We want to make our own servo motor for the machine builders we already supply. They put them on feed axes and robot joints, run them from a drive in the cabinet, and today buy them elsewhere. It has to hold 8 Nm continuously at standstill, give 24 Nm in short peaks and run up to 6,000 rpm, with no fan. The drive has a 750 V DC bus and gives 9.5 A continuously, 38 A at the peak. Feeds also crawl at a few rpm, so it must turn smoothly there. It needs absolute position over a few thousand turns after a power cut. No holding brake in this version.

It must bolt where their present motors sit: 116 mm square flange, 95 j6 spigot 3 mm high, four 9 mm holes on a 130 mm circle for M8 bolts, plain 24 k6 shaft end 50 mm long, M23 plugs for power and signals. Cables leave backwards, sideways or forwards depending on the machine, so the fitter must be able to choose. Keep it within 260 mm behind the flange face, 175 mm from the flange's bottom edge to the top of the connectors, and 9.5 kg. Rotor inertia should stay under 0.001 kg m². Belts pull 640 N at the middle of the shaft end and couplings push up to 120 N along it; I want 20,000 hours at full speed. Coolant and chips get everywhere, so IP65 with the plugs on, in air up to 40 °C.

We'll build 12,000 a year. It's a middle-priced product: cost matters, but nobody forgives a motor that fails. We are a motor winding and assembly shop. Winding has to run on our needle winder, whose needle is 2.2 mm wide, and final assembly is by hand, so no clever joining lines.

**Design reasoning**

## What the numbers ask for

- **Torque:** 8 Nm from 9.5 A needs at least 0.84 Nm/A.
- **Speed:** a 750 V bus gives 750/√2 = 530 V between phases, so the voltage generated at 6,000 rpm must stay well below that.
- **Shaft:** 640 N acts 25 mm in front of the flange face, together with 24 Nm.
- **Along the shaft:** 120 N in either direction, with little movement at the encoder.
- **Heat:** no fan, so the windings must reach the housing and flange through tight metal joints.

## Getting 8 Nm out of this frame

| Choice | Taken | Alternative | Why it loses |
|---|---|---|---|
| Winding | 12 coils, each round one tooth | Coils spanning several slots | The needle winds round one tooth; heads are longer |
| Poles | 8, so 400 Hz at 6,000 rpm | 10, with better use of the copper | 500 Hz, and more heat in 0.5 mm sheet |
| Stack length | 90 mm | 60 mm | 8.8 × 60/90 = 5.9 Nm; recovering 8 Nm takes 37 turns, and only 30 fit |
| Smooth running | Four magnet rows, stepped | Slots slanted by 15° | A slot would wander almost 10 mm over the stack; a straight needle can't follow |
| Body | Extruded tube between two castings | One cast pot | 1.2° draft over 163 mm is 3.4 mm a side to bore away |
| Shaft location | Front bearing clamped | Both held by a spring | A 90 N spring gives way by about 0.6 mm under 120 N |

The stator bore is 58 mm. Magnets 3.5 mm thick end at 56 mm, and a band brings the rotor to 56.6 mm, leaving 0.7 mm of air a side. Warm magnets give about 1.12 × 3.5/(3.5 + 1.05) = 0.86 T in the gap. An 8 mm tooth collects 15.2 mm of bore, so it carries 0.86 × 15.2/8 = 1.6 T, about as much as the sheet takes well.

Each coil has 27 turns of 1.18 mm wire, four coils in series to a phase. I estimate 57 V per 1,000 rpm and 0.93 Nm/A warm, both still to be measured. That gives 0.93 × 9.5 = 8.8 Nm, and 342 V at 6,000 rpm. A 2.6 mm lane stays free down each slot for the 2.2 mm needle. It costs copper, and is the price of the existing winder.

With 12 slots and 8 poles, cogging repeats every 15°. Four rows, each turned 3.75° from the last, spread it over one full period.

## Keeping the rotor together at 6,000 rpm

The hubs are shrunk on the shaft at 34 H7/r6, 0.009 to 0.050 mm tight. The rear hub has the shortest seat, about 1,070 mm² after its keyways and notches. At the loosest fit, 9 MPa × 0.12 × 1,070 mm² × 17 mm = 20 Nm, against its 6 Nm share of the peak. The keyways soften the hub, and roughness that flattens takes about 0.8 × (Rz of shaft + Rz of bore) off the 0.009 mm, so this grip isn't shown yet: set both roughnesses and redo the sum, or tighten the fit. The two keys only set the row angles.

A 10.2 g magnet at 26 mm radius pulls outward with about 105 N. Eight of them load the band with 8 × 105/(2π) = 134 N per row, or 21 MPa in 0.28 mm of aramid and epoxy. Bronze rings at both ends are drilled to balance the rotor to G2.5.

## Bearings and the pull of a belt

The bearing centres are 153 mm apart, and the load is 46 mm ahead of the front one. The front bearing sees 640 × 199/153 = 832 N and the rear 192 N. A 6206, rated at about 19.5 kN, lasts (19,500/832)³ million turns, or 36,000 hours at 6,000 rpm. A 120 N pull adds to the rear washer's 90 N: 0.56 × 832 + 2.1 × 210 = 907 N, and about 28,000 hours.

A steel plate clamps the front bearing's outer ring. The 6204 behind floats against a 90 N wave washer, and an O-ring in its seat stops the ring creeping.

The shaft's weakest loaded section is the 23.4 mm undercut at the shoulder: 12.7 MPa bending and 9.5 MPa torsion. Tripled for its sharp corners, they combine to √(38² + 3 × 28.5²) = 62 MPa, against some 250 MPa that C45 bears in rotating bending.

## Getting heat out and keeping coolant out

The stack is 0.2 mm larger than the housing's 100 mm bore. At the loosest fit, 0.165 mm, the aluminium grows away at 0.00114 mm/K, so the fit stays tight to about 165 °C. A pin in a groove clocks the stack and backs up the fit.

Copper loss at 9.5 A is 3 × 9.5² × 0.4 Ω = 108 W cold, about 155 W at 130 °C. The housing's sides have some 0.067 m² and shed about 40 W at 60 K above the air. The customer's machine must draw most of the rest through the flange.

The wedges and separators are of aramid-PET laminate, good for 155 °C. The liners are still plain PET film in the model, which limits the winding to about 130 °C; they must change to the same laminate before release.

O-rings seal both housing joints, the cover and each connector base. A radial seal with its open side outward closes the shaft.

## Pieces, materials and processes

| Piece | Material | Process | What it asks of the shape |
|---|---|---|---|
| Front flange, rear shield, encoder cover | Aluminium A380 | Die cast, seats machined | Draft, even walls, 0.5 mm stock |
| Housing | Aluminium 6063-T6 | Extruded, sawn, bored | One section end to end |
| Laminations, 180 | M400-50A, 0.5 mm | Stamped, bonded | One outline |
| Liners, wedges, separators | Aramid-PET laminate; liners still PET film | Die cut; liners hot folded | Flat blanks |
| End insulators, 2 | PBT-GF30 V0 | Injection moulded | Parted on the stack face |
| Shaft | Steel C45 | Turned, hardened at the seal, ground | Centres at both ends |
| Rotor hubs, 4 | Sintered steel | Pressed, sintered, bored | Constant section |
| Balance rings, 2 | Sintered bronze | Pressed, sintered, bored | Flat ring |
| Bearing retainer | Steel DC01 | Stamped, zinc plated | Flat |
| Shaft and connector caps | TPE | Injection moulded | Strips off its core |

At 12,000 a year casting dies and a stamping tool usually pay back; the sum is still to be done. Magnets, bearings, seals, encoder and M23 receptacles are bought.

## Cables that turn with the connector

Two bought angle receptacles stand 32 mm apart on a pad on the rear shield. Each turns 240° against its own friction brake. Phase and earth leads of 1.5 mm² and two temperature-sensor leads pass loosely through one 12 mm swivel; four signal pairs pass through the other and have their own way to the encoder. Power leads keep a service loop of at least 40 mm in the shield. The signal pairs lie almost once round the encoder.

The encoder is a bought optical multiturn unit for 4,096 turns. It sits in a taper in the shaft's tail under one screw. A slotted spring plate holds its body and allows alignment.

## Putting it together by hand

1. Bond the stack, fit liners and insulators, wind, wedge and impregnate.
2. Heat the housing to 170 °C and drop the stack in from the rear to its shoulder.
3. Shrink the rings and hubs on the shaft, glue the magnets, wind the band, balance.
4. Clamp the front bearing in the flange, press in the rotor and fit the circlip.
5. Guide the housed stator over the rotor, fit the shield and tighten four M4 tie bolts. At 2.6 kN each, friction holds about 0.12 × 10.4 kN × 0.055 m = 69 Nm against 24.
6. Fit shaft seal, encoder and connectors, close the cover and leak-test through the port.

Four screws open the cover for encoder service.

## Check against the brief

- **8 Nm at standstill:** 8.8 Nm by estimate; winding temperature to be tested on a customer-sized plate, with the shaft locked where one phase carries 9.5 × √2 = 13.4 A and makes twice the average heat.
- **24 Nm peak:** 35 Nm without saturation, over 24 Nm estimated with it; to be tested.
- **6,000 rpm:** an estimated 430 V of 530 V at peak torque; to be tested.
- **Smooth crawl:** to be tested.
- **Position after a power cut:** met, 4,096 turns.
- **Mounting, shaft end and plugs:** met: 116 mm flange, spigot 95 j6 × 3 mm, four 9 mm holes on 130 mm, plain shaft end 24 k6 × 50 mm, two M23.
- **Cable direction:** met for back and front; sideways each elbow serves only its own side, so both cables can't leave on the same one. Lifting one barrel over the other elbow takes 40 − 13 = 27 mm, and only 175 − 156 = 19 mm is free, so this is a question to the buyer: does any machine need both cables out on one side? The last 30° inward at each end needs the other elbow turned away: a 42.5 mm barrel swings 21 mm, and the gap is 4.6 mm.
- **Length behind the flange:** met, 233 of 260 mm at worst, with a connector 14° off straight back.
- **Height:** met, 156 of 175 mm.
- **Mass:** met, about 8.4 of 9.5 kg.
- **Rotor inertia:** met, 0.00074 of 0.001 kg m².
- **Shaft loads:** met for strength, 62 MPa of some 250. A push of more than 90 N overcomes the rear washer, and the shaft then moves back by the front bearing's axial play; its effect on the encoder is to be tested.
- **20,000 hours:** met for bearing fatigue, about 28,000; grease life to be worked out from the bearing temperature in the heat run, seal life to be tested at its 9.4 m/s.
- **IP65:** to be tested, plugs mated.
- **40 °C air:** to be tested with the heat run.
- **Cost:** not costed; piece prices and tool quotes are needed before release.

Two weak spots are my own choices, and stay open. Once the liners are changed, the end insulators' PBT limits the winding to about 140 °C, less than the laminate in the slots would bear; if the heat run comes near that, they need a plastic rated higher. And 0.5 mm sheet runs warm at 400 Hz, so continuous torque at full speed will be below 8 Nm; how far below must be worked out from the iron loss and put to the buyer.

design.py (build123d, millimetres) builds the pieces and their assembly, and ends with product, the parts list, where each made piece names the folder of its shop programs. Its other words: bodies: what moves as one, the first standing still; joins: how the copies of a body hold; joints: a tree, each at 0 in the pose drawn; after: joints that move first; holds_by: the pair that keeps a setting, or hand, or load; loose: taken away before the rest moves; flexible: thin and springy; stops: copies that meet at the end of a range; cables: drawn only; order: each copy with the way it comes from, and how far; show: about six seconds of the product at work; stands: false if it is held, hung or bolted down; mounted: what a wall, door or bench holds; in_place: wound, tied or threaded where it sits; yearly: how many are made in a year; spec: the ratings, loads, sizes and flows of such a product; drives: what moves each axis; tolerances: datums, sizes and fits that matter, by piece. Part 1 of 2:

FILE: design.py
"""Synchronous servo motor: 116 mm flange, 8 Nm, 6000 rpm, 12 slots and 8 poles, multiturn encoder, no brake."""

import math
from functools import cache

from build123d import *


# The motor's pieces are built about Z, the shaft's axis, with Y up and the output toward +Z.
# A name that ends in _Z is a station along the shaft, from the flange face.
STOCK = 0.5  # left on the castings' machined faces
DRAFT = 1.2
PRESS = 0.05  # on diameter: the core seat is r6, in bores of H7
BEARING_FIT = 0.012  # m5
LEAD_IN = 0.5
EDGE_BREAK = 0.4
PIN_FIT = 0.02  # dowels, in holes reamed under size
CORE_DRILL = {3: 2.5, 4: 3.3, 5: 4.2, 8: 6.8}
CLEAR_DRILL = {3: 3.4, 4: 4.5}
SCREW_HEAD = {3: (5.5, 2.4, 2.8), 4: (7, 3.1, 3.95)}  # ISO 14580: head, its height, socket over the lobes

# Front flange, IM B5: spigot 95 j6, four holes for M8 on a circle of 130
FLANGE = 116
AXIS_HEIGHT = FLANGE / 2
FLANGE_T = 10
FLANGE_CORNER = 6
FLANGE_CHAMFER = 0.7
BOLT_CIRCLE = 130
BOLT_HOLE = 9
BOLT_SEAT = (17.4, 2)  # behind each hole, for a washer; it also thins the corner for the die
SPIGOT_D = 95
SPIGOT_H = 3
RECESS_D = 86
RECESS_FLOOR_Z = -9
HUB_D = 60
HUB_FACE_Z = -2
RIBS = 8
RIB_W = 3
RIB_TOP_Z = -4
SEAL_D = 52  # radial shaft seal 30 x 52 x 7
SEAL_W = 7
SEAL_STOP_D = 48
FRONT_BEARING = (30, 62, 16)  # 6206, the fixed bearing
FRONT_BEARING_Z = -13
FRONT_BEARING_END_Z = FRONT_BEARING_Z - FRONT_BEARING[2]
BOSS_D = 72  # round the front bearing
BEARING_PROUD = 0.2  # of the boss, and 0.08 with the narrowest ring: the retainer always clamps it
BOSS_END_Z = FRONT_BEARING_END_Z + BEARING_PROUD
RETAINER = (70, 12, 55, 2.5)  # square, corner radius, hole, thick
RETAINER_SCREWS = [(BOSS_D / 2 * x / math.sqrt(2), BOSS_D / 2 * y / math.sqrt(2)) for x in (-1, 1) for y in (-1, 1)]
RETAINER_LOBE_R = 4.2  # round each of its screws
RETAINER_TAP = (11, 9.2)

# Housing
HOUSING_L = 163
CROWN = 57.8  # from the axis to the middle of a face
FACE_EDGE = (37, 53.7)  # where a crowned face ends
COVE_R = 10
EDGE_R = 1.2
BORE = 100  # stator seat and rear register
FRONT_BORE = 99.2  # front register, bored in the same set-up; the stack stops on the step
SHRINK_FIT = 0.2  # 0.165 at the top of H7, of which the aluminium loses 0.00114 a kelvin: tight up to 165 C
STATOR_PIN = (4, 8, 48.2, -135)  # from below into the stack's groove: across, long, its tip from the axis, station
DOWEL = (3, 8, 5)  # clocks each end casting: across, long, sunk in the housing
DOWEL_AT = (31.5, -49.5)
DOWEL_HOLE = (3.1, 3.6)  # in the castings: across, deep
MOUTH = 1  # the chamfer that leads the O-rings in
REGISTER_L = 7
REGISTER_PLAY = 0.04
REGISTER_BORE = 91.5
REGISTER_GROOVE = (1.55, 2.2, 2.65)  # for an O-ring 96 x 2: depth under the bore, distance from the shoulder, width
TIE_BOLTS = [(x, y) for x in (-49.5, 49.5) for y in (-31.5, 31.5)]
JOINT_LAND = 1.6  # what the castings' grooves leave under the housing's edge
TIE_HOLE = 5
TIE_BOLT_L = 175  # +-0.2; over a housing of +-0.1 and a spot face of +-0.05 it enters the flange 6.15 to 6.85
TIE_TAP = (9, 7.9)  # depth drilled, and reached by a bottoming tap: a bolt's chamfered tip runs free to 7.25
TIE_SEAT = 8  # the spot face under each head
PORT = (-17, -26)  # leak-test port: across, and along the shaft
PORT_D = 10
PORT_SEAT = 52.3
PORT_RING = (5.2, 9, 1)  # DIN 7603 A: inside, outside, thick

# Rear shield; its own z counts from the joint with the housing
SHIELD_Z = -FLANGE_T - HOUSING_L
SHIELD_L = 40
SHIELD_PLATE = 5.5
CONE_D = (101, 85)
SHIELD_WALL = 3.5
REAR_BEARING = (20, 47, 14)  # 6204, floating
REAR_BEARING_FACE = 6
CREEP_GROOVE = (49.5, 2)  # for an O-ring 47 x 1.5, which keeps the floating ring from turning in its seat: floor, width
WAVE_WASHER = (46.6, 39.2, 0.6, 2.2)  # outside, inside, sheet, working height
WASHER_SEAT = REAR_BEARING_FACE - REAR_BEARING[2] - WAVE_WASHER[3]
CREEP_SPAN = [REAR_BEARING_FACE - (REAR_BEARING[2] + way * CREEP_GROOVE[1]) / 2 for way in (1, -1)]
REAR_HUB_FACE = 8
SHAFT_WAY_D = 30
WELL_D = 54  # the encoder's room
WELL_FLOOR = -13.5
ENCODER_SEAT = -20.5
ENCODER_SCREWS = [(-22.8, 0), (22.8, 0)]
ENCODER_TAP = (8.5, 6.8)
EARTH_STUD = (-36.2, 0)
EARTH_SEAT = -20
EARTH_TAP = (11, 9)
COVER_SCREW_R = 43.7
COVER_SCREWS = [(COVER_SCREW_R * math.cos(math.radians(a)), COVER_SCREW_R * math.sin(math.radians(a))) for a in range(45, 360, 90)]
COVER_TAP = (11.5, 9.5)
EAR_R = 4.1
EAR_FLANK = 40
PAD_TOP = 58
PAD_W = 58.6
PAD_L = 27
PAD_MIDDLE = -16.5
CONNECTOR_X = 16
LEAD_HOLE = 17.2
BAY = (7, 25, 36.5, -7.5)  # the signal leads' own way to the encoder: from, to, radius, floor
RAIL_END = -31  # the slotted double ribs
RAIL_BLEND = 2  # into the plate
RAIL_SECTION = [(40, 4.4), (53.6, 4.4), (54.4, 2.8), (57.4, 2.8, 0.5), (57.4, 7, 0.9), (40, 9)]

# Encoder cover; its own z counts from the joint with the shield
COVER_Z = SHIELD_Z - SHIELD_L
COVER_L = 13
COVER_RIM = 4
COVER_D = 76.5
COVER_WALL = 2.5
COVER_SPIGOT = (74.5, 1.8)
COVER_GROOVE = (77, 80.8, 1.15)  # for an O-ring 76 x 1.5, which its stretch of 1.3 % keeps in
COVER_LUG = (15, 42.3)

# Stator
STACK_Z = -52
SHEET = 0.5
LAMINATIONS = 180
STACK = LAMINATIONS * SHEET
STACK_END_Z = STACK_Z - STACK
STATOR_BORE = 58
SLOTS = 12
HALF_PITCH = math.radians(180 / SLOTS)
TOOTH_W = 8
SLOT_OPENING = 3
SLOT_TOP = 30.4  # along the slot's middle
SLOT_FLOOR = 44.6
NEEDLE_LANE = 2.6  # stays free down each slot for the winding needle, which is 2.2 wide
PIN_GROOVE = (STATOR_PIN[0] + 0.1, STATOR_PIN[2] - 0.2)  # behind the lowest tooth: wide, floor from the axis
PEG_R = 46.6
PEG_HOLE = 2.6
PEGS = 3
LINER_T = 0.3
LINER_BEND = 0.6
LIP_BEND = 0.35
OVERHANG = 3.5  # of liner and wedge, beyond each end of the stack; the coil runs straight as far
LINER_L = STACK + 2 * OVERHANG
WEDGE = (7.1, 0.6)  # laps each lip of the liner by 2: the way from copper to iron is over 3
WEDGE_AT = SLOT_TOP + LINER_T
FILM_CORNER = 0.5
COIL_GAP = 0.35  # from the iron
COIL_INNER = 31.3
COIL_HEAD = 14
SEPARATOR = (12.7, STACK + 2 * COIL_HEAD)  # film between the two phases of a slot, to the top of their heads: wide, long
TAILS = {"start": (33.5, -4), "finish": (40, 4)}  # along and across the tooth
TAIL_H = 16.5
WIRE_D = 1.18
SENSOR = (5, NEEDLE_LANE - LINER_T, 16)  # wide, thick, long: it fills the lane between a coil and the separator
SENSOR_R = 38

# Rotor, 0.00074 kg m2
SHAFT_END = (24, 50)  # 24 k6 x 50, plain; centre hole DIN 332 D M8
CENTRE_HOLE = (8, 25, 19)  # thread, depth drilled and tapped
SHAFT_RELIEF = (23.4, 2.5)  # undercut at the shoulder: across, wide
TRACK_D = 29.94  # under the seal; the bearing passes over it without touching
SHAFT_CLIP = (28.6, 1.5, 1.6)  # DIN 471 30 x 1.5: groove, ring, groove's width
COLLAR_D = 38
HUB_BORE = 34
PILOT_D = 33.5  # guides each hub onto the keys before the seat begins, and then takes the rear balance ring
PILOT_Z = STACK_END_Z + 7
NECK_D = 28
TAIL_D = 16
SHAFT_TAIL_Z = -190
TAPER = (9.25, 9)  # the encoder's 1:10 taper: mouth, depth
ENCODER_SCREW_TAP = (23, 20)
ROWS = 4
ROW_L = STACK / ROWS
POLES = 8
SKEW = 15 / ROWS  # one cogging period over the rows
ROTOR_HUB_D = 49
MAGNET_D = 56
MAGNET_ARC = 38
BAND_T = 0.3
RING_T = 4
RING_UNDERSIZE = 0.03  # bronze grows more than the shaft, so the balance rings are bored tighter than the hubs
RING_BORES = (HUB_BORE - RING_UNDERSIZE, PILOT_D - RING_UNDERSIZE)  # front, rear
CORE_Z = STACK_Z + RING_T
CORE_END_Z = STACK_END_Z - RING_T
KEY = (6, STACK, 3.5, 2.8)  # DIN 6885 A, two opposite, so that they balance: width and height, length, depth in the shaft and in the hub
KEYWAY_CORNER = 0.8  # in the hubs, which the shrink fit stretches
KEYWAYS = (SKEW / 2, 90 + 3 * SKEW / 2)  # the pair for the inner rows and that for the outer, from a north pole
MARK = (0.9, 22, 12)  # notches that tell the pairs apart: radius, degrees from the keyway, and to the next
REAR_BEARING_Z = SHIELD_Z + REAR_BEARING_FACE

# Encoder
ENCODER_D = 36
ENCODER_L = 26.5
ENCODER_SCREW_Z = -208
PLUG = (12, 4.4, 5, 4)  # wide, high, sunk, proud
PLUG_ANGLE = 60
PLUG_DEPTH = -23

# Connectors: rotatable M23 angle receptacles, bought; built about Z, the swivel's axis, from the pad, with the barrel toward -X
BASE = 25.7
BASE_H = 7.5
BASE_SEAT = 5
BASE_SLOPE = 30  # of its top, from the neck to the corners
BASE_SCREWS = [(x, y) for x in (-9.9, 9.9) for y in (-9.9, 9.9)]
BASE_TAP = (8.5, 6.5)
BASE_NECK_D = 24.4
NECK_TOP = 11
SWIVEL_D = 15
SWIVEL_PLAY = 0.08
SWIVEL_BORE = 12
SWIVEL_COLLAR = (17.4, 0.5, 3)  # rolled over under the base's shoulder: across, from, to
SWIVEL_RANGE = 240
STOP_LUG = (8.4, 10, 40, 1.5)  # radii, degrees, height
BASE_GROOVE = (19.2, 23, 1.15)  # for an O-ring 19 x 1.5
ELBOW_W = 27.4
ELBOW_H = 40
ELBOW_FRONT_R = 13.4
RIDGE_X = 8.4
RIDGE_R = 3.6
FLUTE = (14.8, 43, 2.7)  # beside each ridge: from the axis, degrees, radius
FOOT = (22, 14, 19.5)  # the column's round foot, which clears the base screws and backs the insert: across, floor, rim
ROOM_R = 9.4
SEAM_X = -4.8
SEAM_BEND = [(SEAM_X, 22), (-3.1, 28.3), (1.4, 33)]
SEAM_SIDE = 33.4
SEAM_FRONT = 37.3
SEAM_GAP = 0.15
LID_SCREWS = [(4.6, -9.8), (4.6, 9.8)]
LID_SEAT = 37
LID_TAP = (9, 7.4)
BARREL_H = 26
SHOULDER_X = -23.7
# x, half width, top, bottom, top and bottom corner radii
HOOD_ROWS = [(SEAM_X, ELBOW_W / 2, ELBOW_H, 9.6, 1.8, 3.4), (-10, 13.6, 39.85, 9.6, 3.4, 4.8), (-15, 13.4, 39.5, 9.7, 6.2, 7.4),
             (-19.5, 13.1, 39.1, 10.8, 9.6, 10.2), (SHOULDER_X, 12.8, 38.8, 13.2, 12.3, 12.3)]
BELLY_X = -12.7  # behind the base's neck the hood hangs lower
BARREL_THREAD = (23, 1, -26.5, -36)  # M23 x 1, from, to; under the cap
BARREL_NOSE_D = 21.4
BARREL_END = -42.5
INSERT_D = 19
INSERT_FLANGE = 20.6
INSERT_SEAT = -22
INSERT_FACE = -30
INSERT_TAIL = -FOOT[0] / 2 - 0.03
PLUG_KEY = (2, 1.2)  # in the barrel's mouth: it meets the plug 3 before the first contact, and clocks the insert; wide, high
CODING = (8, 24, 11.5)  # a blade on each insert keeps the other's plug out: from the middle, degrees, long
PIN_L = 7.5
EARTH_PIN_L = 9  # makes first and breaks last
PHASE_LEAD_D = 2.6  # 1.5 mm2
SENSOR_LEAD_D = 1.2
PAIR_D = 1.8
POWER_SWING = 19

# Transport caps
SHAFT_CAP = (28, 2.5, 55.5)  # across, from, to
CAP_GRIP = 0.25  # a side
BARREL_CAP = (25.6, 20.6, 27.6, 3.6)  # across, long, rim across, rim long
CAP_DIMPLE = (9.5, 3, 0.4)  # on its face: from the middle, across, deep


def polar(r, degrees):
    return r * math.cos(math.radians(degrees)), r * math.sin(math.radians(degrees))


def lean(depth, degrees=DRAFT):
    """What a drafted face gains over a depth."""
    return abs(depth) * math.tan(math.radians(degrees))


def outline(points, plane=Plane.XZ):
    """A closed outline; a third number rounds that corner. On the default plane it is (radius, z), to be revolved."""
    corners = [p[:2] for p in points]
    if sum(a[0] * b[1] - a[1] * b[0] for a, b in zip(corners, corners[1:] + corners[:1])) < 0:
        corners.reverse()
    with BuildSketch(plane) as sketch:
        Polygon(*corners, align=None)
        for x, y, *radius in points:
            if radius:
                fillet(sketch.vertices().sort_by_distance((x, y, 0))[0], radius[0])
    return sketch.sketch


def band(inner_d, outer_d, z0, z1):
    """The half section of a plain ring."""
    return [(inner_d / 2, z0), (outer_d / 2, z0), (outer_d / 2, z1), (inner_d / 2, z1)]


def sector(inner_r, outer_r, degrees, z=0):
    """Part of a ring, about +X."""
    with BuildSketch(Plane.XY.offset(z)) as sketch:
        with BuildLine():
            inner = CenterArc((0, 0), inner_r, -degrees / 2, degrees)
            outer = CenterArc((0, 0), outer_r, -degrees / 2, degrees)
            Line(inner @ 0, outer @ 0)
            Line(inner @ 1, outer @ 1)
        make_face()
    return sketch.sketch


@cache
def tapped_hole(size, drilled, tapped, flat=False):
    """A blind thread from z = 0 down, at its major diameter, with the core drill's depth below it."""
    r = CORE_DRILL[size] / 2
    with BuildPart() as hole:
        revolve(outline([(0, 1), (size / 2, 1), (size / 2, -tapped), (r, -tapped), (r, -drilled), (0, -drilled - (0 if flat else 0.6 * r))]), Axis.Z)
    return hole.part


def body_outline(z=0):
    """Four crowned faces, with coves between them that clear the mounting bolts."""
    near, far = FACE_EDGE
    with BuildSketch(Plane.XY.offset(z)) as sketch:
        with BuildLine():
            for quarter in range(0, 360, 90):
                a, b, c, d, e = (Vector(p).rotate(Axis.Z, quarter) for p in [(far, -near), (CROWN, 0), (far, near), (near, near), (near, far)])
                ThreePointArc(a, b, c)
                Polyline(c, d, e)
        make_face()
        edges = [v for v in sketch.vertices() if max(abs(v.X), abs(v.Y)) > near + 1]
        fillet([v for v in sketch.vertices() if v not in edges], COVE_R)
        fillet([v for v in sketch.vertices() if max(abs(v.X), abs(v.Y)) > far - 0.1], EDGE_R)
    return sketch.sketch


def register_cut(bore, shoulder, way):
    """What the lathe takes from a joint face and its register, which stands toward way."""
    r, (depth, start, width), inner = (bore - REGISTER_PLAY) / 2, REGISTER_GROOVE, REGISTER_BORE / 2 - 1
    path = [(90, 0), (r, 0), (r, start), (bore / 2 - depth, start), (bore / 2 - depth, start + width), (r, start + width), (r, REGISTER_L - 0.8),
            (r - 0.5, REGISTER_L), (inner, REGISTER_L), (inner, REGISTER_L + 1), (90, REGISTER_L + 1)]
    return outline([(x, shoulder + way * z) for x, z in path])


# ---------------------------------------------------------------- front flange

@cache
def flange_casting():
    seal, stop, seat = SEAL_D / 2, SEAL_STOP_D / 2, FRONT_BEARING[1] / 2
    back = -FLANGE_T - STOCK
    register_end, seal_floor = back - REGISTER_L, HUB_FACE_Z - SEAL_W + STOCK
    with BuildPart() as casting:
        with BuildSketch(Plane.XY.offset(back)):
            RectangleRounded(FLANGE, FLANGE, FLANGE_CORNER)
        extrude(amount=FLANGE_T + 2 * STOCK, taper=DRAFT)
        chamfer(casting.edges().group_by(Axis.Z)[-1], FLANGE_CHAMFER + STOCK)
        # spigot, register and bearing boss
        revolve(outline([(0, SPIGOT_H + STOCK), (SPIGOT_D / 2 + STOCK, SPIGOT_H + STOCK), (SPIGOT_D / 2 + 0.7, STOCK, 0.8), (53, STOCK), (53, -2), (FRONT_BORE / 2 + 0.9, -2),
                         (FRONT_BORE / 2 + 0.4, register_end), (REGISTER_BORE / 2 + 0.4, register_end), (REGISTER_BORE / 2, FRONT_BEARING_Z, 1.5),
                         (BOSS_D / 2 + 0.9, FRONT_BEARING_Z, 2), (BOSS_D / 2, BOSS_END_Z - STOCK), (0, BOSS_END_Z - STOCK)]), Axis.Z)
        # front recess round the hub, and the cored bores
        revolve(outline([(0, 5), (RECESS_D / 2 + 0.15, 5), (RECESS_D / 2 - 0.9, RECESS_FLOOR_Z, 2), (HUB_D / 2 + 0.5, RECESS_FLOOR_Z, 1.5),
                         (HUB_D / 2, HUB_FACE_Z, 0.5), (seal - 0.4, HUB_FACE_Z), (seal - 0.8, seal_floor, 0.6), (stop - 0.4, seal_floor),
                         (stop - 0.6, FRONT_BEARING_Z - STOCK), (seat - 0.9, FRONT_BEARING_Z - STOCK, 0.8), (seat - 0.3, BOSS_END_Z - 1), (0, BOSS_END_Z - 1)]),
                Axis.Z, mode=Mode.SUBTRACT)
        # a groove under the housing's end keeps the plate's walls even
        with BuildSketch(Plane.XY.offset(back)):
            add(offset(body_outline(), -JOINT_LAND, mode=Mode.PRIVATE))
            Circle(FRONT_BORE / 2 + 0.7, mode=Mode.SUBTRACT)
            with Locations(*[(x + math.copysign(2.5, x), y + math.copysign(2.5, y)) for x, y in (*TIE_BOLTS, DOWEL_AT)]):
                RectangleRounded(13, 13, 4, mode=Mode.SUBTRACT)
        extrude(amount=FLANGE_T - 2.5, taper=2, mode=Mode.SUBTRACT)
        with Locations(*[(*polar(BOLT_CIRCLE / 2, a), back) for a in range(45, 360, 90)]):
            Cone(BOLT_HOLE / 2 - 0.05, BOLT_HOLE / 2 + 0.25, FLANGE_T + 2 * STOCK, align=(Align.CENTER, Align.CENTER, Align.MIN), mode=Mode.SUBTRACT)
            Cone(BOLT_SEAT[0] / 2 + 0.2, BOLT_SEAT[0] / 2, BOLT_SEAT[1] + STOCK, align=(Align.CENTER, Align.CENTER, Align.MIN), mode=Mode.SUBTRACT)
        with Locations(*[(x, y, back) for x, y in TIE_BOLTS]):
            Cone(1.4, 1.1, 7.5, align=(Align.CENTER, Align.CENTER, Align.MIN), mode=Mode.SUBTRACT)  # leads for the drill
        with Locations((*DOWEL_AT, back)):
            Cone(1.35, 1.25, DOWEL_HOLE[1], align=(Align.CENTER, Align.CENTER, Align.MIN), mode=Mode.SUBTRACT)
        with Locations(*[(x, y, BOSS_END_Z - STOCK) for x, y in RETAINER_SCREWS]):
            Cone(RETAINER_LOBE_R, RETAINER_LOBE_R + 0.4, FRONT_BEARING_Z - BOSS_END_Z + 1, align=(Align.CENTER, Align.CENTER, Align.MIN))
            Cone(1.45, 1.1, 8, align=(Align.CENTER, Align.CENTER, Align.MIN), mode=Mode.SUBTRACT)
        half = RIB_W / 2
        rib = outline([(-half - 0.45, RECESS_FLOOR_Z - 0.5), (half + 0.45, RECESS_FLOOR_Z - 0.5), (half, RIB_TOP_Z, 0.8), (-half, RIB_TOP_Z, 0.8)], Plane.YZ.offset(HUB_D / 2 - 1))
        gusset = [outline([(BOSS_D / 2 - 1, -w), (end, -w), (end, w), (BOSS_D / 2 - 1, w)], Plane.XY.offset(z))
                  for z, end, w in ((FRONT_BEARING_Z + 0.5, REGISTER_BORE / 2 - 2, half + 0.4), (BOSS_END_Z + 3, BOSS_D / 2 + 1, half - 0.2))]
        for k in range(RIBS):
            extrude(rib.rotate(Axis.Z, k * 360 / RIBS), amount=(RECESS_D - HUB_D) / 2 + 2)
            loft([section.rotate(Axis.Z, (k + 0.5) * 360 / RIBS) for section in gusset])
    return casting.part


def make_front_flange():
    seal, seat, spigot = SEAL_D / 2, FRONT_BEARING[1] / 2, SPIGOT_D / 2
    with BuildPart() as flange:
        add(flange_casting())
        revolve(outline([(90, 0), (spigot, 0), (spigot, SPIGOT_H - LEAD_IN), (spigot - LEAD_IN, SPIGOT_H), (40, SPIGOT_H), (40, 5), (90, 5)]), Axis.Z, mode=Mode.SUBTRACT)
        revolve(register_cut(FRONT_BORE, -FLANGE_T, -1), Axis.Z, mode=Mode.SUBTRACT)
        revolve(outline([(0, 0), (seal + 0.3, 0), (seal + 0.3, HUB_FACE_Z), (seal, HUB_FACE_Z - 0.7), (seal, HUB_FACE_Z - SEAL_W), (SEAL_STOP_D / 2, HUB_FACE_Z - SEAL_W),
                         (SEAL_STOP_D / 2, FRONT_BEARING_Z + 1), (seat - 4, FRONT_BEARING_Z + 1), (seat - 4, FRONT_BEARING_Z), (seat, FRONT_BEARING_Z),
                         (seat, BOSS_END_Z + LEAD_IN), (seat + LEAD_IN, BOSS_END_Z), (44, BOSS_END_Z), (44, BOSS_END_Z - 2), (0, BOSS_END_Z - 2)]), Axis.Z, mode=Mode.SUBTRACT)
        with Locations(*[Location((x, y, -FLANGE_T), (180, 0, 0)) for x, y in TIE_BOLTS]):
            add(tapped_hole(4, *TIE_TAP, flat=True), mode=Mode.SUBTRACT)
        with Locations(*[Location((x, y, BOSS_END_Z), (180, 0, 0)) for x, y in RETAINER_SCREWS]):
            add(tapped_hole(4, *RETAINER_TAP, flat=True), mode=Mode.SUBTRACT)
        with Locations((*DOWEL_AT, -FLANGE_T)):
            Hole(DOWEL_HOLE[0] / 2, DOWEL_HOLE[1])
    return flange.part


def make_bearing_retainer():
    """Clamps the fixed bearing's outer ring on the flange's shoulder."""
    side, corner, hole, thick = RETAINER
    with BuildPart() as retainer:
        with BuildSketch():
            RectangleRounded(side, side, corner)
            Circle(hole / 2, mode=Mode.SUBTRACT)
            with Locations(*RETAINER_SCREWS):
                Circle(CLEAR_DRILL[4] / 2, mode=Mode.SUBTRACT)
        extrude(amount=thick)
    return retainer.part


# ---------------------------------------------------------------- housing

STATOR_STOP = STACK_Z + FLANGE_T  # the shoulder that the stack goes in to, from the housing's front


def make_housing():
    front, r = FRONT_BORE / 2, BORE / 2
    with BuildPart() as housing:
        extrude(body_outline(), amount=-HOUSING_L)
        chamfer(housing.edges().filter_by(Plane.XY), EDGE_BREAK)
        revolve(outline([(0, 0), (front + MOUTH, 0), (front, -MOUTH), (front, STATOR_STOP), (r, STATOR_STOP), (r, MOUTH - HOUSING_L), (r + MOUTH, -HOUSING_L),
                         (0, -HOUSING_L)]), Axis.Z, mode=Mode.SUBTRACT)
        with Locations(*TIE_BOLTS):
            Hole(TIE_HOLE / 2)
        with Locations(Location((PORT[0], CROWN, PORT[1] + FLANGE_T), (-90, 0, 0))):
            CounterBoreHole(5 / 2, PORT_D / 2, CROWN - PORT_SEAT, depth=14)
        with Locations(*[(*DOWEL_AT, z) for z in (0, -HOUSING_L)]):
            Hole((DOWEL[0] - PIN_FIT) / 2, DOWEL[2])
            Hole(DOWEL[0] / 2 - 0.1, DOWEL[2] + 0.5)
        with Locations(Location((0, -CROWN, STATOR_PIN[3] + FLANGE_T), (90, 0, 0))):
            Hole((STATOR_PIN[0] - PIN_FIT) / 2, 10)
    return housing.part


# ---------------------------------------------------------------- rear shield and cover

def ears(z):
    """The four screw ears that shield and cover share."""
    tip = COVER_SCREW_R + EAR_R / math.sin(math.radians(EAR_FLANK))
    root = CONE_D[1] / 2 - 4.5
    half = lean(tip - root, EAR_FLANK)
    ear = outline([(root, -half), (tip, 0, EAR_R), (root, half)], Plane.XY.offset(z))
    return [ear.rotate(Axis.Z, a) for a in range(45, 360, 90)]


@cache
def shield_front_room():
    """Open to the winding, round the bearing hub and the encoder's well; the power leads pass here."""
    floor, top = -SHIELD_L + SHIELD_WALL + 1, REAR_HUB_FACE + 2
    inner, outer = WELL_D / 2, REGISTER_BORE / 2
    with BuildPart() as room:
        revolve(outline([(inner + 0.6, top), (inner + 3.6, floor, 2), (CONE_D[1] / 2 - 2.6, floor, 2), (outer + 0.05, -11), (outer + 0.75, top)]), Axis.Z)
        # walls round the signal leads' bay
        extrude(outline([(BAY[0] - 3.8, 15), (BAY[1] + 3.8, 10), (BAY[1] + 3.8, 55), (BAY[0] - 3.8, 55)], Plane.XY.offset(floor - 1)),
                amount=BAY[3] + 3 - floor + 1, taper=1.5, mode=Mode.SUBTRACT)
        for places, seat in ((COVER_SCREWS, -SHIELD_L + COVER_TAP[0] + 3), ([EARTH_STUD], EARTH_SEAT + STOCK)):
            with Locations(*[(x, y, floor - 1) for x, y in places]):
                Cone(4.5, 4.1, seat - floor + 1, align=(Align.CENTER, Align.CENTER, Align.MIN), mode=Mode.SUBTRACT)
    return room.part


@cache
def shield_rear_room():
    """The encoder's well with the bosses for its torque plate, and the bay."""
    end, r = -SHIELD_L - 2, WELL_D / 2
    with BuildPart() as bay:
        with BuildSketch(Plane.XY.offset(end)) as mouth:
            Circle(BAY[2] + 0.5)
            with Locations(((BAY[0] + BAY[1]) / 2, 31)):
                Rectangle(BAY[1] - BAY[0] + 1.4, 28, mode=Mode.INTERSECT)
            fillet(mouth.vertices(), 2)
        extrude(amount=BAY[3] - end, taper=1.5)
        revolve(outline(band(0, WELL_D + 2, WELL_FLOOR - 0.5, 0)), Axis.Z, mode=Mode.SUBTRACT)
    with BuildPart() as room:
        revolve(outline([(0, WELL_FLOOR), (r - 0.4, WELL_FLOOR, 1), (r + 0.5, end), (0, end)]), Axis.Z)
        add(bay.part)
        for side in (-1, 1):
            with BuildSketch(Plane.XY.offset(WELL_FLOOR + 0.5)):
                with Locations((side * (ENCODER_SCREWS[1][0] + 3), 0)):
                    SlotOverall(13.4, 7.4)
            extrude(amount=ENCODER_SEAT - STOCK - WELL_FLOOR - 0.5, taper=3, mode=Mode.SUBTRACT)
    return room.part


@cache
def lead_hole():
    """Cored down from the pad."""
    with BuildPart() as hole:
        with Locations(Location((0, PAD_TOP + 1, PAD_MIDDLE), (90, 0, 0))):
            Cone(LEAD_HOLE / 2, LEAD_HOLE / 2 - 1, 29, align=(Align.CENTER, Align.CENTER, Align.MIN))
    return hole.part


@cache
def rail_blend(side):
    """Rounds the corner between a rib's outer flank and the plate."""
    def section(r, flank):
        corner = [(flank - 1, 0.6), (flank + RAIL_BLEND + 0.2, 0.6), (flank + RAIL_BLEND + 0.2, 0), (flank, 0, RAIL_BLEND), (flank - 0.1, -RAIL_BLEND - 0.2),
                  (flank - 1, -RAIL_BLEND - 0.2)]
        return outline([(side * w, z - SHIELD_PLATE + 0.05, *radius) for w, z, *radius in corner], Plane.YZ.offset(r))

    with BuildPart() as blend:
        loft([section(CONE_D[0] / 2 - 2, 8), section(CROWN - 1, 7.05)])
    return blend.part


@cache
def shield_casting():
    end, seat, seam = -SHIELD_L - STOCK, REAR_BEARING[1] / 2, STOCK + EDGE_BREAK
    pad_front, pad_back = PAD_MIDDLE + PAD_L / 2, PAD_MIDDLE - PAD_L / 2
    with BuildPart() as plate:
        extrude(body_outline(STOCK), amount=-SHIELD_PLATE - STOCK, taper=DRAFT)
        chamfer(plate.edges().group_by(Axis.Z)[0], 0.5)
    with BuildPart() as casting:
        revolve(outline([(0, REAR_HUB_FACE + STOCK), (30, REAR_HUB_FACE + STOCK), (30, REGISTER_L + STOCK), (BORE / 2 + 0.4, REGISTER_L + STOCK), (BORE / 2 + 0.7, 0),
                         (53, -1), (53, -SHIELD_PLATE), (CONE_D[0] / 2, -SHIELD_PLATE, 1.5), (CONE_D[1] / 2 + 0.2, end + seam), (CONE_D[1] / 2 + 0.2 - seam, end), (0, end)]), Axis.Z)
        for side in (1, -1):
            rib = outline([(r, side * w, *corner) for r, w, *corner in RAIL_SECTION], Plane.XY.offset(-3))
            for angle in (0, 180, 270):
                extrude(rib.rotate(Axis.Z, angle), amount=RAIL_END + 3, taper=0.8)
        flanks = [e for e in casting.edges() if RAIL_END < e.center().Z < -SHIELD_PLATE - 3 and 7 < min(abs(e.center().X), abs(e.center().Y)) < 9
                  and math.hypot(e.center().X, e.center().Y) < CONE_D[0] / 2]
        fillet(flanks, 1.2)
        add(plate.part)
        for side in (1, -1):
            for angle in (0, 180, 270):
                add(rail_blend(side).rotate(Axis.Z, angle))
        with Locations(*[(x, y, 0.5 - SHIELD_PLATE) for x, y in TIE_BOLTS]):
            Cone(TIE_SEAT / 2 - 0.6, TIE_SEAT / 2 - 0.3, STOCK + 0.5, align=(Align.CENTER, Align.CENTER, Align.MAX))
        for ear in ears(end + seam):
            extrude(ear, amount=SHIELD_L - SHIELD_PLATE - seam, taper=-0.8)
            extrude(ear, amount=-seam, taper=40)
        wide, narrow = PAD_W / 2 + lean(PAD_L / 2, 1), PAD_W / 2 - lean(PAD_L / 2, 1)
        extrude(outline([(-wide, pad_front), (wide, pad_front), (narrow, pad_back, 1.5), (-narrow, pad_back, 1.5)], Plane.XZ.offset(-PAD_TOP - STOCK)), amount=30)
        # pockets before and behind the pad take out the lump round the two lead holes
        with BuildSketch(Plane.XY.offset(STOCK)) as pocket:
            add(offset(body_outline(), -JOINT_LAND, mode=Mode.PRIVATE))
            Circle(BORE / 2 + 0.9, mode=Mode.SUBTRACT)
            Rectangle(PAD_W - 4, CROWN, align=(Align.CENTER, Align.MIN), mode=Mode.INTERSECT)
            fillet(pocket.vertices(), 1.5)
        extrude(amount=-4, taper=3, mode=Mode.SUBTRACT)
        loft([outline([(-half, low, 1), (half, low, 1), (half, high, 1), (-half, high, 1)], Plane.XY.offset(z))
              for z, half, low, high in ((pad_back - 0.5, 3.3, 45.2, 55), (pad_front - 4.5, 2.7, 49.6, 54.4))], mode=Mode.SUBTRACT)
        add(shield_front_room(), mode=Mode.SUBTRACT)
        add(shield_rear_room(), mode=Mode.SUBTRACT)
        with Locations((-CONNECTOR_X, 0), (CONNECTOR_X, 0)):
            add(lead_hole(), mode=Mode.SUBTRACT)
        revolve(outline([(0, 10), (seat - 0.2, 10), (seat - 0.8, WASHER_SEAT + STOCK), (SHAFT_WAY_D / 2, WASHER_SEAT + STOCK), (SHAFT_WAY_D / 2 - 0.3, WELL_FLOOR - 0.5),
                         (0, WELL_FLOOR - 0.5)]), Axis.Z, mode=Mode.SUBTRACT)
    return casting.part


def make_rear_shield():
    seat, recess = REAR_BEARING[1] / 2, COVER_SPIGOT[0] / 2
    recess_floor = -SHIELD_L + COVER_SPIGOT[1] + 0.2
    with BuildPart() as shield:
        add(shield_casting())
        revolve(register_cut(BORE, 0, 1), Axis.Z, mode=Mode.SUBTRACT)
        revolve(outline([(0, WASHER_SEAT), (seat, WASHER_SEAT), (seat, REAR_HUB_FACE - LEAD_IN), (seat + LEAD_IN, REAR_HUB_FACE), (32, REAR_HUB_FACE), (32, 10), (0, 10)]),
                Axis.Z, mode=Mode.SUBTRACT)
        revolve(outline([(0, recess_floor), (recess, recess_floor), (recess, -SHIELD_L + 0.3), (recess + 0.3, -SHIELD_L), (55, -SHIELD_L), (55, -SHIELD_L - 1), (0, -SHIELD_L - 1)]),
                Axis.Z, mode=Mode.SUBTRACT)
        revolve(outline(band(0, WELL_D - 0.6, ENCODER_SEAT, ENCODER_SEAT - 1)), Axis.Z, mode=Mode.SUBTRACT)
        with Locations((0, PAD_TOP + 1, PAD_MIDDLE)):
            Box(PAD_W + 4, 2, PAD_L + 4, mode=Mode.SUBTRACT)
        revolve(outline(band(0, CREEP_GROOVE[0], *CREEP_SPAN)), Axis.Z, mode=Mode.SUBTRACT)
        with Locations(*[(x, y, -SHIELD_PLATE) for x, y in TIE_BOLTS]):
            Hole(CLEAR_DRILL[4] / 2)
            Cylinder(TIE_SEAT / 2, 1, align=(Align.CENTER, Align.CENTER, Align.MAX), mode=Mode.SUBTRACT)
        with Locations(DOWEL_AT):
            Hole(DOWEL_HOLE[0] / 2, DOWEL_HOLE[1])
        with Locations(*[Location((x, y, -SHIELD_L), (180, 0, 0)) for x, y in COVER_SCREWS]):
            add(tapped_hole(4, *COVER_TAP), mode=Mode.SUBTRACT)
        with Locations(*[Location((x, y, ENCODER_SEAT), (180, 0, 0)) for x, y in ENCODER_SCREWS]):
            add(tapped_hole(3, *ENCODER_TAP), mode=Mode.SUBTRACT)
        with Locations(*[Location((side * CONNECTOR_X + x, PAD_TOP, PAD_MIDDLE + z), (-90, 0, 0)) for side in (-1, 1) for x, z in BASE_SCREWS]):
            add(tapped_hole(3, *BASE_TAP), mode=Mode.SUBTRACT)
        with Locations((*EARTH_STUD, EARTH_SEAT)):
            Cylinder(5, 1, align=(Align.CENTER, Align.CENTER, Align.MIN), mode=Mode.SUBTRACT)
            add(tapped_hole(4, *EARTH_TAP), mode=Mode.SUBTRACT)
    return shield.part


@cache
def cover_casting():
    r, rim = COVER_D / 2, CONE_D[1] / 2
    spigot, spigot_h = COVER_SPIGOT[0] / 2, COVER_SPIGOT[1]
    with BuildPart() as casting:
        revolve(outline([(0, -COVER_L), (r - 0.2, -COVER_L, 3), (r + 0.2, -COVER_RIM, 0.8), (rim - 0.15, -COVER_RIM, 0.6), (rim, STOCK), (0, STOCK)]), Axis.Z)
        for ear in ears(STOCK):
            extrude(ear, amount=-COVER_RIM - STOCK, taper=DRAFT)
        half = COVER_LUG[0] / 2
        extrude(outline([(-half, 33), (half, 33), (half, COVER_LUG[1], 1), (-half, COVER_LUG[1], 1)], Plane.XY.offset(STOCK)), amount=0.3 - COVER_L - STOCK, taper=DRAFT)
        revolve(outline([(0, 0), (spigot + 0.5, 0), (spigot + 0.35, spigot_h + STOCK), (0, spigot_h + STOCK)]), Axis.Z)
        revolve(outline([(0, COVER_WALL - COVER_L), (r - COVER_WALL - 0.5, COVER_WALL - COVER_L, 1.5), (r - COVER_WALL + 0.1, 3), (0, 3)]), Axis.Z, mode=Mode.SUBTRACT)
        inner, outer, depth = COVER_GROOVE[0] / 2, COVER_GROOVE[1] / 2, COVER_GROOVE[2]
        revolve(outline([(inner, -depth), (outer, -depth), (outer + 0.1, 1), (inner - 0.1, 1)]), Axis.Z, mode=Mode.SUBTRACT)
        with Locations(*[(x, y, 1) for x, y in COVER_SCREWS]):
            Cone(CLEAR_DRILL[4] / 2 - 0.1, CLEAR_DRILL[4] / 2 + 0.15, COVER_RIM + 1.1, align=(Align.CENTER, Align.CENTER, Align.MAX), mode=Mode.SUBTRACT)
    return casting.part


def make_encoder_cover():
    spigot, spigot_h = COVER_SPIGOT[0] / 2 - 0.05, COVER_SPIGOT[1]
    with BuildPart() as cover:
        add(cover_casting())
        revolve(outline([(55, 0), (spigot, 0), (spigot, spigot_h - LEAD_IN), (spigot - LEAD_IN, spigot_h), (30, spigot_h), (30, 3), (55, 3)]), Axis.Z, mode=Mode.SUBTRACT)
    return cover.part


# ---------------------------------------------------------------- stator

def slot_half_width(s, gap=0):
    """From the slot's middle to a tooth's flank, or to a line that keeps a gap from it, at s from the axis."""
    return s * math.tan(HALF_PITCH) - (TOOTH_W / 2 + gap) / math.cos(HALF_PITCH)


def slot_points():
    """One slot about +X, with its opening run on into the bore."""
    half = [(STATOR_BORE / 2 - 1, SLOT_OPENING / 2), (SLOT_TOP, SLOT_OPENING / 2), (SLOT_TOP, slot_half_width(SLOT_TOP), 0.25), (SLOT_FLOOR, slot_half_width(SLOT_FLOOR), 0.8)]
    return [(s, -t, *corner) for s, t, *corner in half] + half[::-1]


def pin_groove_points():
    """Run on past the rim."""
    half, floor = PIN_GROOVE[0] / 2, -PIN_GROOVE[1]
    return [(-BORE / 2 - 0.5, -half), (floor, -half, 0.25), (floor, half, 0.25), (-BORE / 2 - 0.5, half)]


def make_lamination():
    with BuildPart() as lamination:
        with BuildSketch():
            Circle((BORE + SHRINK_FIT) / 2)
            Circle(STATOR_BORE / 2, mode=Mode.SUBTRACT)
            slot = outline(slot_points(), Plane.XY)
            with PolarLocations(0, SLOTS, 180 / SLOTS):
                add(slot, mode=Mode.SUBTRACT)
            with PolarLocations(PEG_R, PEGS):
                Circle(PEG_HOLE / 2, mode=Mode.SUBTRACT)
            add(outline(pin_groove_points(), Plane.XY), mode=Mode.SUBTRACT)
        extrude(amount=SHEET)
    return lamination.part


def make_slot_liner():
    """Film about +X: its back on the slot's floor, its lips folded under the tooth tips as far as the opening."""
    def leg(gap):
        top, floor = SLOT_TOP + gap, SLOT_FLOOR - gap
        return [(top, SLOT_OPENING / 2), (top, slot_half_width(top, gap), LIP_BEND + LINER_T - gap), (floor, slot_half_width(floor, gap), LINER_BEND + LINER_T - gap)]

    half = leg(LINER_T)[::-1] + leg(0)
    with BuildPart() as liner:
        extrude(outline(half + [(s, -t, *corner) for s, t, *corner in half[::-1]], Plane.XY), amount=LINER_L / 2, both=True)
    return liner.part


def make_slot_wedge():
    with BuildPart() as wedge:
        with BuildSketch():
            RectangleRounded(WEDGE[0], LINER_L, FILM_CORNER)
        extrude(amount=WEDGE[1])
    return wedge.part


def make_phase_separator():
    with BuildPart() as separator:
        with BuildSketch():
            RectangleRounded(*SEPARATOR, FILM_CORNER)
        extrude(amount=LINER_T)
    return separator.part


INSULATOR_RING = (45.3, 47.9, 1.5)  # radii and thickness of the ring that lies on the yoke


def make_end_insulator():
    inner, outer, thick = INSULATOR_RING
    half, post = TOOTH_W / 2, STATOR_BORE / 2 + 0.5
    with BuildPart() as tooth:
        with BuildSketch(Plane.YZ.offset(post + 1)):
            with BuildLine():
                flank = Polyline((0.1 - half, OVERHANG + 1.8), (-half, 0), (half, 0), (half - 0.1, OVERHANG + 1.8))
                ThreePointArc(flank @ 1, (0, OVERHANG + half + COIL_GAP - 0.02), flank @ 0)
            make_face()
        extrude(amount=inner - post - 0.3)
        with BuildSketch():
            with Locations((post + 0.8, 0)):
                Rectangle(1.6, TOOTH_W - 0.2)
        extrude(amount=COIL_HEAD - 2, taper=1)
        with BuildSketch():
            with Locations(((post + 1.6 + inner) / 2, 0)):
                RectangleRounded(inner - post - 1.8, TOOTH_W - 2.8, 0.5)
        extrude(amount=OVERHANG + 2, taper=3, mode=Mode.SUBTRACT)
    with BuildPart() as insulator:
        revolve(outline([(inner, 0), (outer, 0), (outer - 0.05, thick), (inner + 1.6, thick, 0.5), (inner + 1.4, COIL_HEAD), (inner + 0.2, COIL_HEAD)]), Axis.Z)
        with PolarLocations(0, SLOTS):
            add(tooth.part)
        with PolarLocations(PEG_R, PEGS):
            Cone(PEG_HOLE / 2 - 0.3, PEG_HOLE / 2 - 0.15, 2.5, align=(Align.CENTER, Align.CENTER, Align.MAX))
    return insulator.part


def make_coil():
    """27 turns round the tooth on +X, in layers of 10, 9 and 8 (1.28 over the enamel; 30 would fit beside the lane),
    with the tails of start and finish at the rear; drawn as one body."""
    def beside_tooth(s, t):
        return s * math.cos(HALF_PITCH) + t * math.sin(HALF_PITCH), s * math.sin(HALF_PITCH) - t * math.cos(HALF_PITCH)

    floor, lane, straight = SLOT_FLOOR - COIL_GAP, NEEDLE_LANE / 2, LINER_L / 2
    side = [(COIL_INNER, TOOTH_W / 2 + COIL_GAP), (*beside_tooth(floor, slot_half_width(floor, COIL_GAP)), 0.65), (*beside_tooth(floor, lane), 0.65),
            (COIL_INNER, COIL_INNER * math.tan(HALF_PITCH) - lane / math.cos(HALF_PITCH), 0.65)]
    with BuildPart() as coil:
        extrude(outline(side, Plane.XY), amount=straight, both=True)
        mirror(about=Plane.XZ)
        for way in (1, -1):
            revolve(outline(side, Plane.XY.offset(way * straight)), Axis((0, 0, way * straight), (way, 0, 0)), 180)
        with Locations(*[(u, v, -STACK / 2 - TAIL_H) for u, v in TAILS.values()]):
            Cylinder(WIRE_D / 2, 9, align=(Align.CENTER, Align.CENTER, Align.MIN))
    return coil.part


def make_temperature_sensor():
    with BuildPart() as sensor:
        Box(*SENSOR)
        fillet(sensor.edges(), 0.6)
    return sensor.part


# ---------------------------------------------------------------- rotor

def shaft_steps():
    """Diameter and rear end of each step, from the output end."""
    return [(SHAFT_END[0] + 0.01, 0), (FRONT_BEARING[0] + BEARING_FIT, FRONT_BEARING_END_Z), (COLLAR_D, CORE_Z), (HUB_BORE + PRESS, CORE_END_Z - 1),
            (NECK_D, REAR_BEARING_Z), (REAR_BEARING[0] + BEARING_FIT, REAR_BEARING_Z - REAR_BEARING[2] - 0.5), (TAIL_D, SHAFT_TAIL_Z)]


SHAFT_CHAMFER = 0.8
SHAFT_FILLET = 0.5
CENTRE_CONE = (12.2, 3.6)  # mouth and depth of the centre hole's 60 degree cone
TAIL_CENTRE = 10.2  # mouth of the 60 degree centre before the encoder's taper

def make_shaft():
    steps, tip = shaft_steps(), SHAFT_END[1]
    points, z, last = [(0, tip)], tip, 0
    for d, end in steps:
        if d > last:
            points += [(d / 2 - SHAFT_CHAMFER, z), (d / 2, z - SHAFT_CHAMFER)]
        else:
            points += [(d / 2, z, SHAFT_FILLET)]
        z, last = end, d
        following = next((a for a, b in steps if b < end), 0)
        points += [(d / 2, end, SHAFT_FILLET)] if following > d else [(d / 2, end + SHAFT_CHAMFER), (d / 2 - SHAFT_CHAMFER, end)]
    with BuildPart() as shaft:
        revolve(outline(points + [(0, SHAFT_TAIL_Z)]), Axis.Z)
        revolve(outline(band(SHAFT_CLIP[0], 32, FRONT_BEARING_Z, FRONT_BEARING_Z + SHAFT_CLIP[2])), Axis.Z, mode=Mode.SUBTRACT)
        revolve(outline(band(SHAFT_RELIEF[0], 26, 0, SHAFT_RELIEF[1])), Axis.Z, mode=Mode.SUBTRACT)
        revolve(outline(band(TRACK_D, 32, FRONT_BEARING_Z, 0)), Axis.Z, mode=Mode.SUBTRACT)
        revolve(outline([((PILOT_D + PRESS) / 2, CORE_END_Z - 2), ((PILOT_D + PRESS) / 2, PILOT_Z - 1), ((HUB_BORE + PRESS) / 2, PILOT_Z), (COLLAR_D / 2, PILOT_Z),
                         (COLLAR_D / 2, CORE_END_Z - 2)]), Axis.Z, mode=Mode.SUBTRACT)
        with Locations((0, 0, tip)):
            add(tapped_hole(*CENTRE_HOLE), mode=Mode.SUBTRACT)
            Cone(CENTRE_CONE[0] / 2 - lean(CENTRE_CONE[1] + 1, 30), CENTRE_CONE[0] / 2, CENTRE_CONE[1] + 1, align=(Align.CENTER, Align.CENTER, Align.MAX), mode=Mode.SUBTRACT)
        with Locations(Location((0, 0, SHAFT_TAIL_Z), (180, 0, 0))):
            add(tapped_hole(4, *ENCODER_SCREW_TAP), mode=Mode.SUBTRACT)
            Cone((TAPER[0] - TAPER[1] / 10) / 2, TAPER[0] / 2, TAPER[1], align=(Align.CENTER, Align.CENTER, Align.MAX), mode=Mode.SUBTRACT)
            Cone(TAIL_CENTRE / 2 - lean(2, 30), TAIL_CENTRE / 2, 2, align=(Align.CENTER, Align.CENTER, Align.MAX), mode=Mode.SUBTRACT)
        for side in (1, -1):
            with BuildSketch(Plane.YZ.offset(side * (HUB_BORE / 2 - KEY[2]))):
                with Locations((0, STACK_Z - STACK / 2)):
                    SlotOverall(KEY[1], KEY[0], rotation=90)
            extrude(amount=side * KEY[0], mode=Mode.SUBTRACT)
    return shaft.part


def rotor_hub_outline(bore):
    """Ribs locate the magnets. The inner rows take the keyways with one notch, the outer rows those with two, and the front two hubs go on turned over."""
    rib_w = 2 * (ROTOR_HUB_D / 2) * math.sin(math.radians(360 / POLES - MAGNET_ARC) / 2) - 0.2
    with BuildSketch() as sketch:
        Circle(ROTOR_HUB_D / 2)
        with PolarLocations(ROTOR_HUB_D / 2, POLES, 180 / POLES):
            RectangleRounded(2, rib_w, 0.4)
        Circle(bore / 2, mode=Mode.SUBTRACT)
        for pair, angle in enumerate(KEYWAYS):
            with PolarLocations(HUB_BORE / 2, 2, angle):
                RectangleRounded(2 * KEY[3], KEY[0] + 0.1, KEYWAY_CORNER, mode=Mode.SUBTRACT)
            for notch in range(pair + 1):
                with PolarLocations(HUB_BORE / 2, 2, angle + MARK[1] + notch * MARK[2]):
                    Circle(MARK[0], mode=Mode.SUBTRACT)
    return sketch.sketch


def lead_ins(bore, length):
    """A bore with a chamfer at each mouth."""
    r = bore / 2
    return outline([(0, 0), (r + LEAD_IN, 0), (r, LEAD_IN), (r, length - LEAD_IN), (r + LEAD_IN, length), (0, length)])


def make_rotor_hub():
    with BuildPart() as hub:
        extrude(rotor_hub_outline(HUB_BORE), amount=ROW_L)
        revolve(lead_ins(HUB_BORE, ROW_L), Axis.Z, mode=Mode.SUBTRACT)
    return hub.part


def make_balance_ring(bore=RING_BORES[0]):
    """The finished rotor is trimmed to G2.5 by drilling the two rings; these holes differ from one to the next, and are left off."""
    with BuildPart() as ring:
        with BuildSketch():
            Circle(MAGNET_D / 2)
        extrude(amount=RING_T)
        revolve(lead_ins(bore, RING_T), Axis.Z, mode=Mode.SUBTRACT)
    return ring.part


def make_rear_balance_ring():
    return make_balance_ring(RING_BORES[1])


def make_magnet():
    with BuildPart() as magnet:
        extrude(sector(ROTOR_HUB_D / 2 + 0.03, MAGNET_D / 2, MAGNET_ARC, 0.05), amount=ROW_L - 0.1)
    return magnet.part


def make_rotor_band():
    with BuildPart() as wrap:
        revolve(outline(band(MAGNET_D + 0.04, MAGNET_D + 2 * BAND_T, 0, STACK + RING_T)), Axis.Z)
    return wrap.part


def make_rotor_key():
    with BuildPart() as key:
        with BuildSketch():
            SlotOverall(KEY[1] - 0.1, KEY[0])
        extrude(amount=KEY[0])
        chamfer(key.edges().filter_by(Plane.XY), 0.3)
    return key.part


# ---------------------------------------------------------------- bearings, seals and fasteners

def race_d(bore, outside):
    return bore + 0.32 * (outside - bore)


def ball_track(bore, outside, width, play):
    with BuildSketch(Plane.XZ) as track:
        with Locations(((bore + outside) / 4, width / 2)):
            Circle(0.15 * (outside - bore) + play)
    return track.sketch


def make_inner_ring(bore, outside, width):
    with BuildPart() as ring:
        revolve(outline([(bore / 2, 0, 1), (race_d(bore, outside) / 2, 0), (race_d(bore, outside) / 2, width), (bore / 2, width, 1)]), Axis.Z)
        revolve(ball_track(bore, outside, width, 0.04), Axis.Z, mode=Mode.SUBTRACT)
    return ring.part


def make_outer_ring(bore, outside, width):
    """With the balls, cage and both shields as one body."""
    inner, land = race_d(bore, outside) / 2 + 0.05, outside / 2 - 0.15 * (outside - bore)
    with BuildPart() as ring:
        revolve(outline([(inner, 0.5), (land, 0.5), (land, 0), (outside / 2, 0, 1), (outside / 2, width, 1), (land, width), (land, width - 0.5), (inner, width - 0.5)]), Axis.Z)
        revolve(ball_track(bore, outside, width, 0), Axis.Z)
    return ring.part


def make_shaft_seal():
    """DIN 3760 A, its open side toward +Z; drawn as fitted, without the oversize of case and lip."""
    r, h, w = TRACK_D / 2, (SEAL_D - TRACK_D) / 2, SEAL_W
    case = [(0.93, 0), (1, 0.1), (1, 0.9), (0.95, 1), (0.84, 1), (0.8, 0.95), (0.8, 0.28)]
    lip = [(0.3, 0.28), (0.25, 0.42), (0.3, 0.56), (0.3, 0.76), (0.36, 0.8), (0.36, 0.88), (0.3, 0.95), (0.23, 0.95), (0, 0.72), (0.205, 0.28), (0.22, 0)]
    with BuildPart() as seal:
        revolve(outline([(r + a * h, b * w) for a, b in case] + [(r + a * w, b * w) for a, b in lip]), Axis.Z)
        with Locations((0, 0, 0.66 * w)):
            Torus(r + 0.34 * w, 0.07 * w)  # garter spring
    return seal.part


def make_o_ring(bore, cord):
    with BuildPart() as ring:
        Torus((bore + cord) / 2, cord / 2)
    return ring.part


def make_dowel(d, length):
    with BuildPart() as dowel:
        Cylinder(d / 2, length, align=(Align.CENTER, Align.CENTER, Align.MIN))
        chamfer(dowel.edges().filter_by(GeomType.CIRCLE), d / 10)
    return dowel.part


def make_shaft_circlip():
    inner, width, lug, gap = SHAFT_CLIP[0] / 2, 3.5, 5, 4.2
    with BuildPart() as ring:
        with BuildSketch():
            with Locations((0, 0.2 * width)):
                Circle(inner + 0.8 * width)
            with Locations((0, -inner - 1)):
                Rectangle(gap + 8, 2 * lug)
            Circle(inner + lug, mode=Mode.INTERSECT)
            Circle(inner, mode=Mode.SUBTRACT)
            Rectangle(gap, 2 * inner, align=(Align.CENTER, Align.MAX), mode=Mode.SUBTRACT)
            with Locations(*[(side * (gap / 2 + 2), -inner - 2.5) for side in (-1, 1)]):
                Circle(1, mode=Mode.SUBTRACT)
        extrude(amount=SHAFT_CLIP[1])
    return ring.part


def make_wave_washer():
    """At its working height; free, it stands 3.94 high."""
    outside, inside, sheet, high = WAVE_WASHER
    wave = (high - sheet) / 2
    rims = [Edge.make_spline([(*polar(d / 2, a), wave + wave * math.cos(math.radians(3 * a))) for a in range(0, 360, 10)], periodic=True) for d in (inside, outside)]
    with BuildPart() as washer:
        extrude(Face.make_surface_from_curves(*rims), amount=sheet, dir=(0, 0, 1))
    return washer.part


def make_screw(size, length):
    """ISO 14580: cheese head with a hexalobular socket."""
    head, high, socket = SCREW_HEAD[size]
    with BuildPart() as screw:
        revolve(outline([(0, -length), (size / 2 - 0.4, -length), (size / 2, 0.4 - length), (size / 2, 0), (head / 2, 0), (head / 2, high, 0.3 * size), (0, high)]), Axis.Z)
        with BuildSketch(Plane.XY.offset(high)):
            Circle(socket / 2)
            with PolarLocations(0.54 * socket, 6):
                Circle(0.18 * socket, mode=Mode.SUBTRACT)
        extrude(amount=-0.5 * high, mode=Mode.SUBTRACT)
    return screw.part


def make_socket_screw(size, length, head, high, key, dome):
    with BuildPart() as screw:
        revolve(outline([(0, -length), (size / 2 - 0.5, -length), (size / 2, 0.5 - length), (size / 2, 0), (head / 2, 0), (head / 2, high, dome), (0, high)]), Axis.Z)
        with BuildSketch(Plane.XY.offset(high)):
            RegularPolygon(key / 2, 6, major_radius=False)
        extrude(amount=-0.55 * high, mode=Mode.SUBTRACT)
    return screw.part


def make_port_ring():
    with BuildPart() as ring:
        revolve(outline(band(*PORT_RING[:2], 0, PORT_RING[2])), Axis.Z)
    return ring.part


LOCK_WASHER = (4.6, 7.6, 0.9)  # DIN 127 B M4, pressed flat from 1.8: inside, outside, thick


def make_lock_washer():
    inside, outside, thick = LOCK_WASHER
    with BuildPart() as washer:
        revolve(outline(band(inside, outside, 0, thick)), Axis.Z)
        with Locations(Location((outside / 2, 0, thick / 2), (30, 0, 0))):
            Box(outside / 2, 0.3, 4 * thick, mode=Mode.SUBTRACT)
    return washer.part


LUG_T = 0.75
LUG_BARREL = (3.3, 6.2, 11)  # across, from, to


def make_earth_lug():
    barrel, start, end = LUG_BARREL
    with BuildPart() as lug:
        with BuildSketch():
            Circle(4)
            with Locations((3.4, 0)):
                Rectangle(6.8, 2.8)
            Circle(2.15, mode=Mode.SUBTRACT)
        extrude(amount=LUG_T)
        with BuildSketch(Plane.YZ.offset(start)):
            with Locations((0, barrel / 2)):
                Circle(barrel / 2)
                Circle(barrel / 2 - LUG_T, mode=Mode.SUBTRACT)
        extrude(amount=end - start)
    return lug.part


# ---------------------------------------------------------------- encoder, whose z counts from its seat in the shield

ENCODER_Z = SHIELD_Z + ENCODER_SEAT
TORQUE_PLATE_T = 0.3
ENCODER_SHAFT_D = 12


def plug_outline(play=0):
    """Across the socket, with a key on one side."""
    with BuildSketch(Plane.YZ) as sketch:
        Rectangle(PLUG[0] + play, PLUG[1] + play)
        with Locations((2, PLUG[1] / 2)):
            Rectangle(2 + play, 1.6 + play)
    return sketch.sketch


PLUG_PLACE = Rot(0, 0, PLUG_ANGLE) * Pos(ENCODER_D / 2 - PLUG[2], 0, PLUG_DEPTH)


def make_encoder_body():
    r, hole = ENCODER_D / 2, ENCODER_SHAFT_D / 2 + 0.05
    with BuildPart() as body:
        # the spring-steel torque plate, with slots to align the encoder by
        with BuildSketch():
            Circle(r - 3)
            Rectangle(2 * ENCODER_SCREWS[1][0] - 2, 8)
            for angle in (0, 180):
                wing = Edge.make_circle(ENCODER_SCREWS[1][0], start_angle=angle - 8, end_angle=angle + 8)
                SlotArc(wing, 6.6)
                SlotArc(wing, 3.2, mode=Mode.SUBTRACT)
            Circle(hole, mode=Mode.SUBTRACT)
        extrude(amount=-TORQUE_PLATE_T)
        revolve(outline([(hole, -TORQUE_PLATE_T), (r - 5, -TORQUE_PLATE_T), (r - 5, -1.5), (r, -1.5), (r, -9), (r - 0.4, -9), (r - 0.4, -9.6), (r, -9.6),
                         (r, -ENCODER_L, 0.6), (hole, -ENCODER_L)]), Axis.Z)
        extrude(PLUG_PLACE * plug_outline(0.1), amount=PLUG[2] + 1, mode=Mode.SUBTRACT)
    return body.part


def make_encoder_shaft():
    mouth, seat, r = SHAFT_TAIL_Z - ENCODER_Z, ENCODER_SCREW_Z - ENCODER_Z, ENCODER_SHAFT_D / 2
    engaged = TAPER[1] - 1
    with BuildPart() as shaft:
        revolve(outline([(2.15, mouth + engaged), ((TAPER[0] - engaged / 10) / 2, mouth + engaged), ((TAPER[0] + 0.15) / 2, mouth - 1.5), (r, mouth - 1.5),
                         (r, 1 - ENCODER_L), (3.8, 1 - ENCODER_L), (3.8, seat), (2.15, seat)]), Axis.Z)
    return shaft.part


def make_encoder_plug():
    with BuildPart() as plug:
        extrude(plug_outline(), amount=PLUG[2] + PLUG[3])
    return plug.part
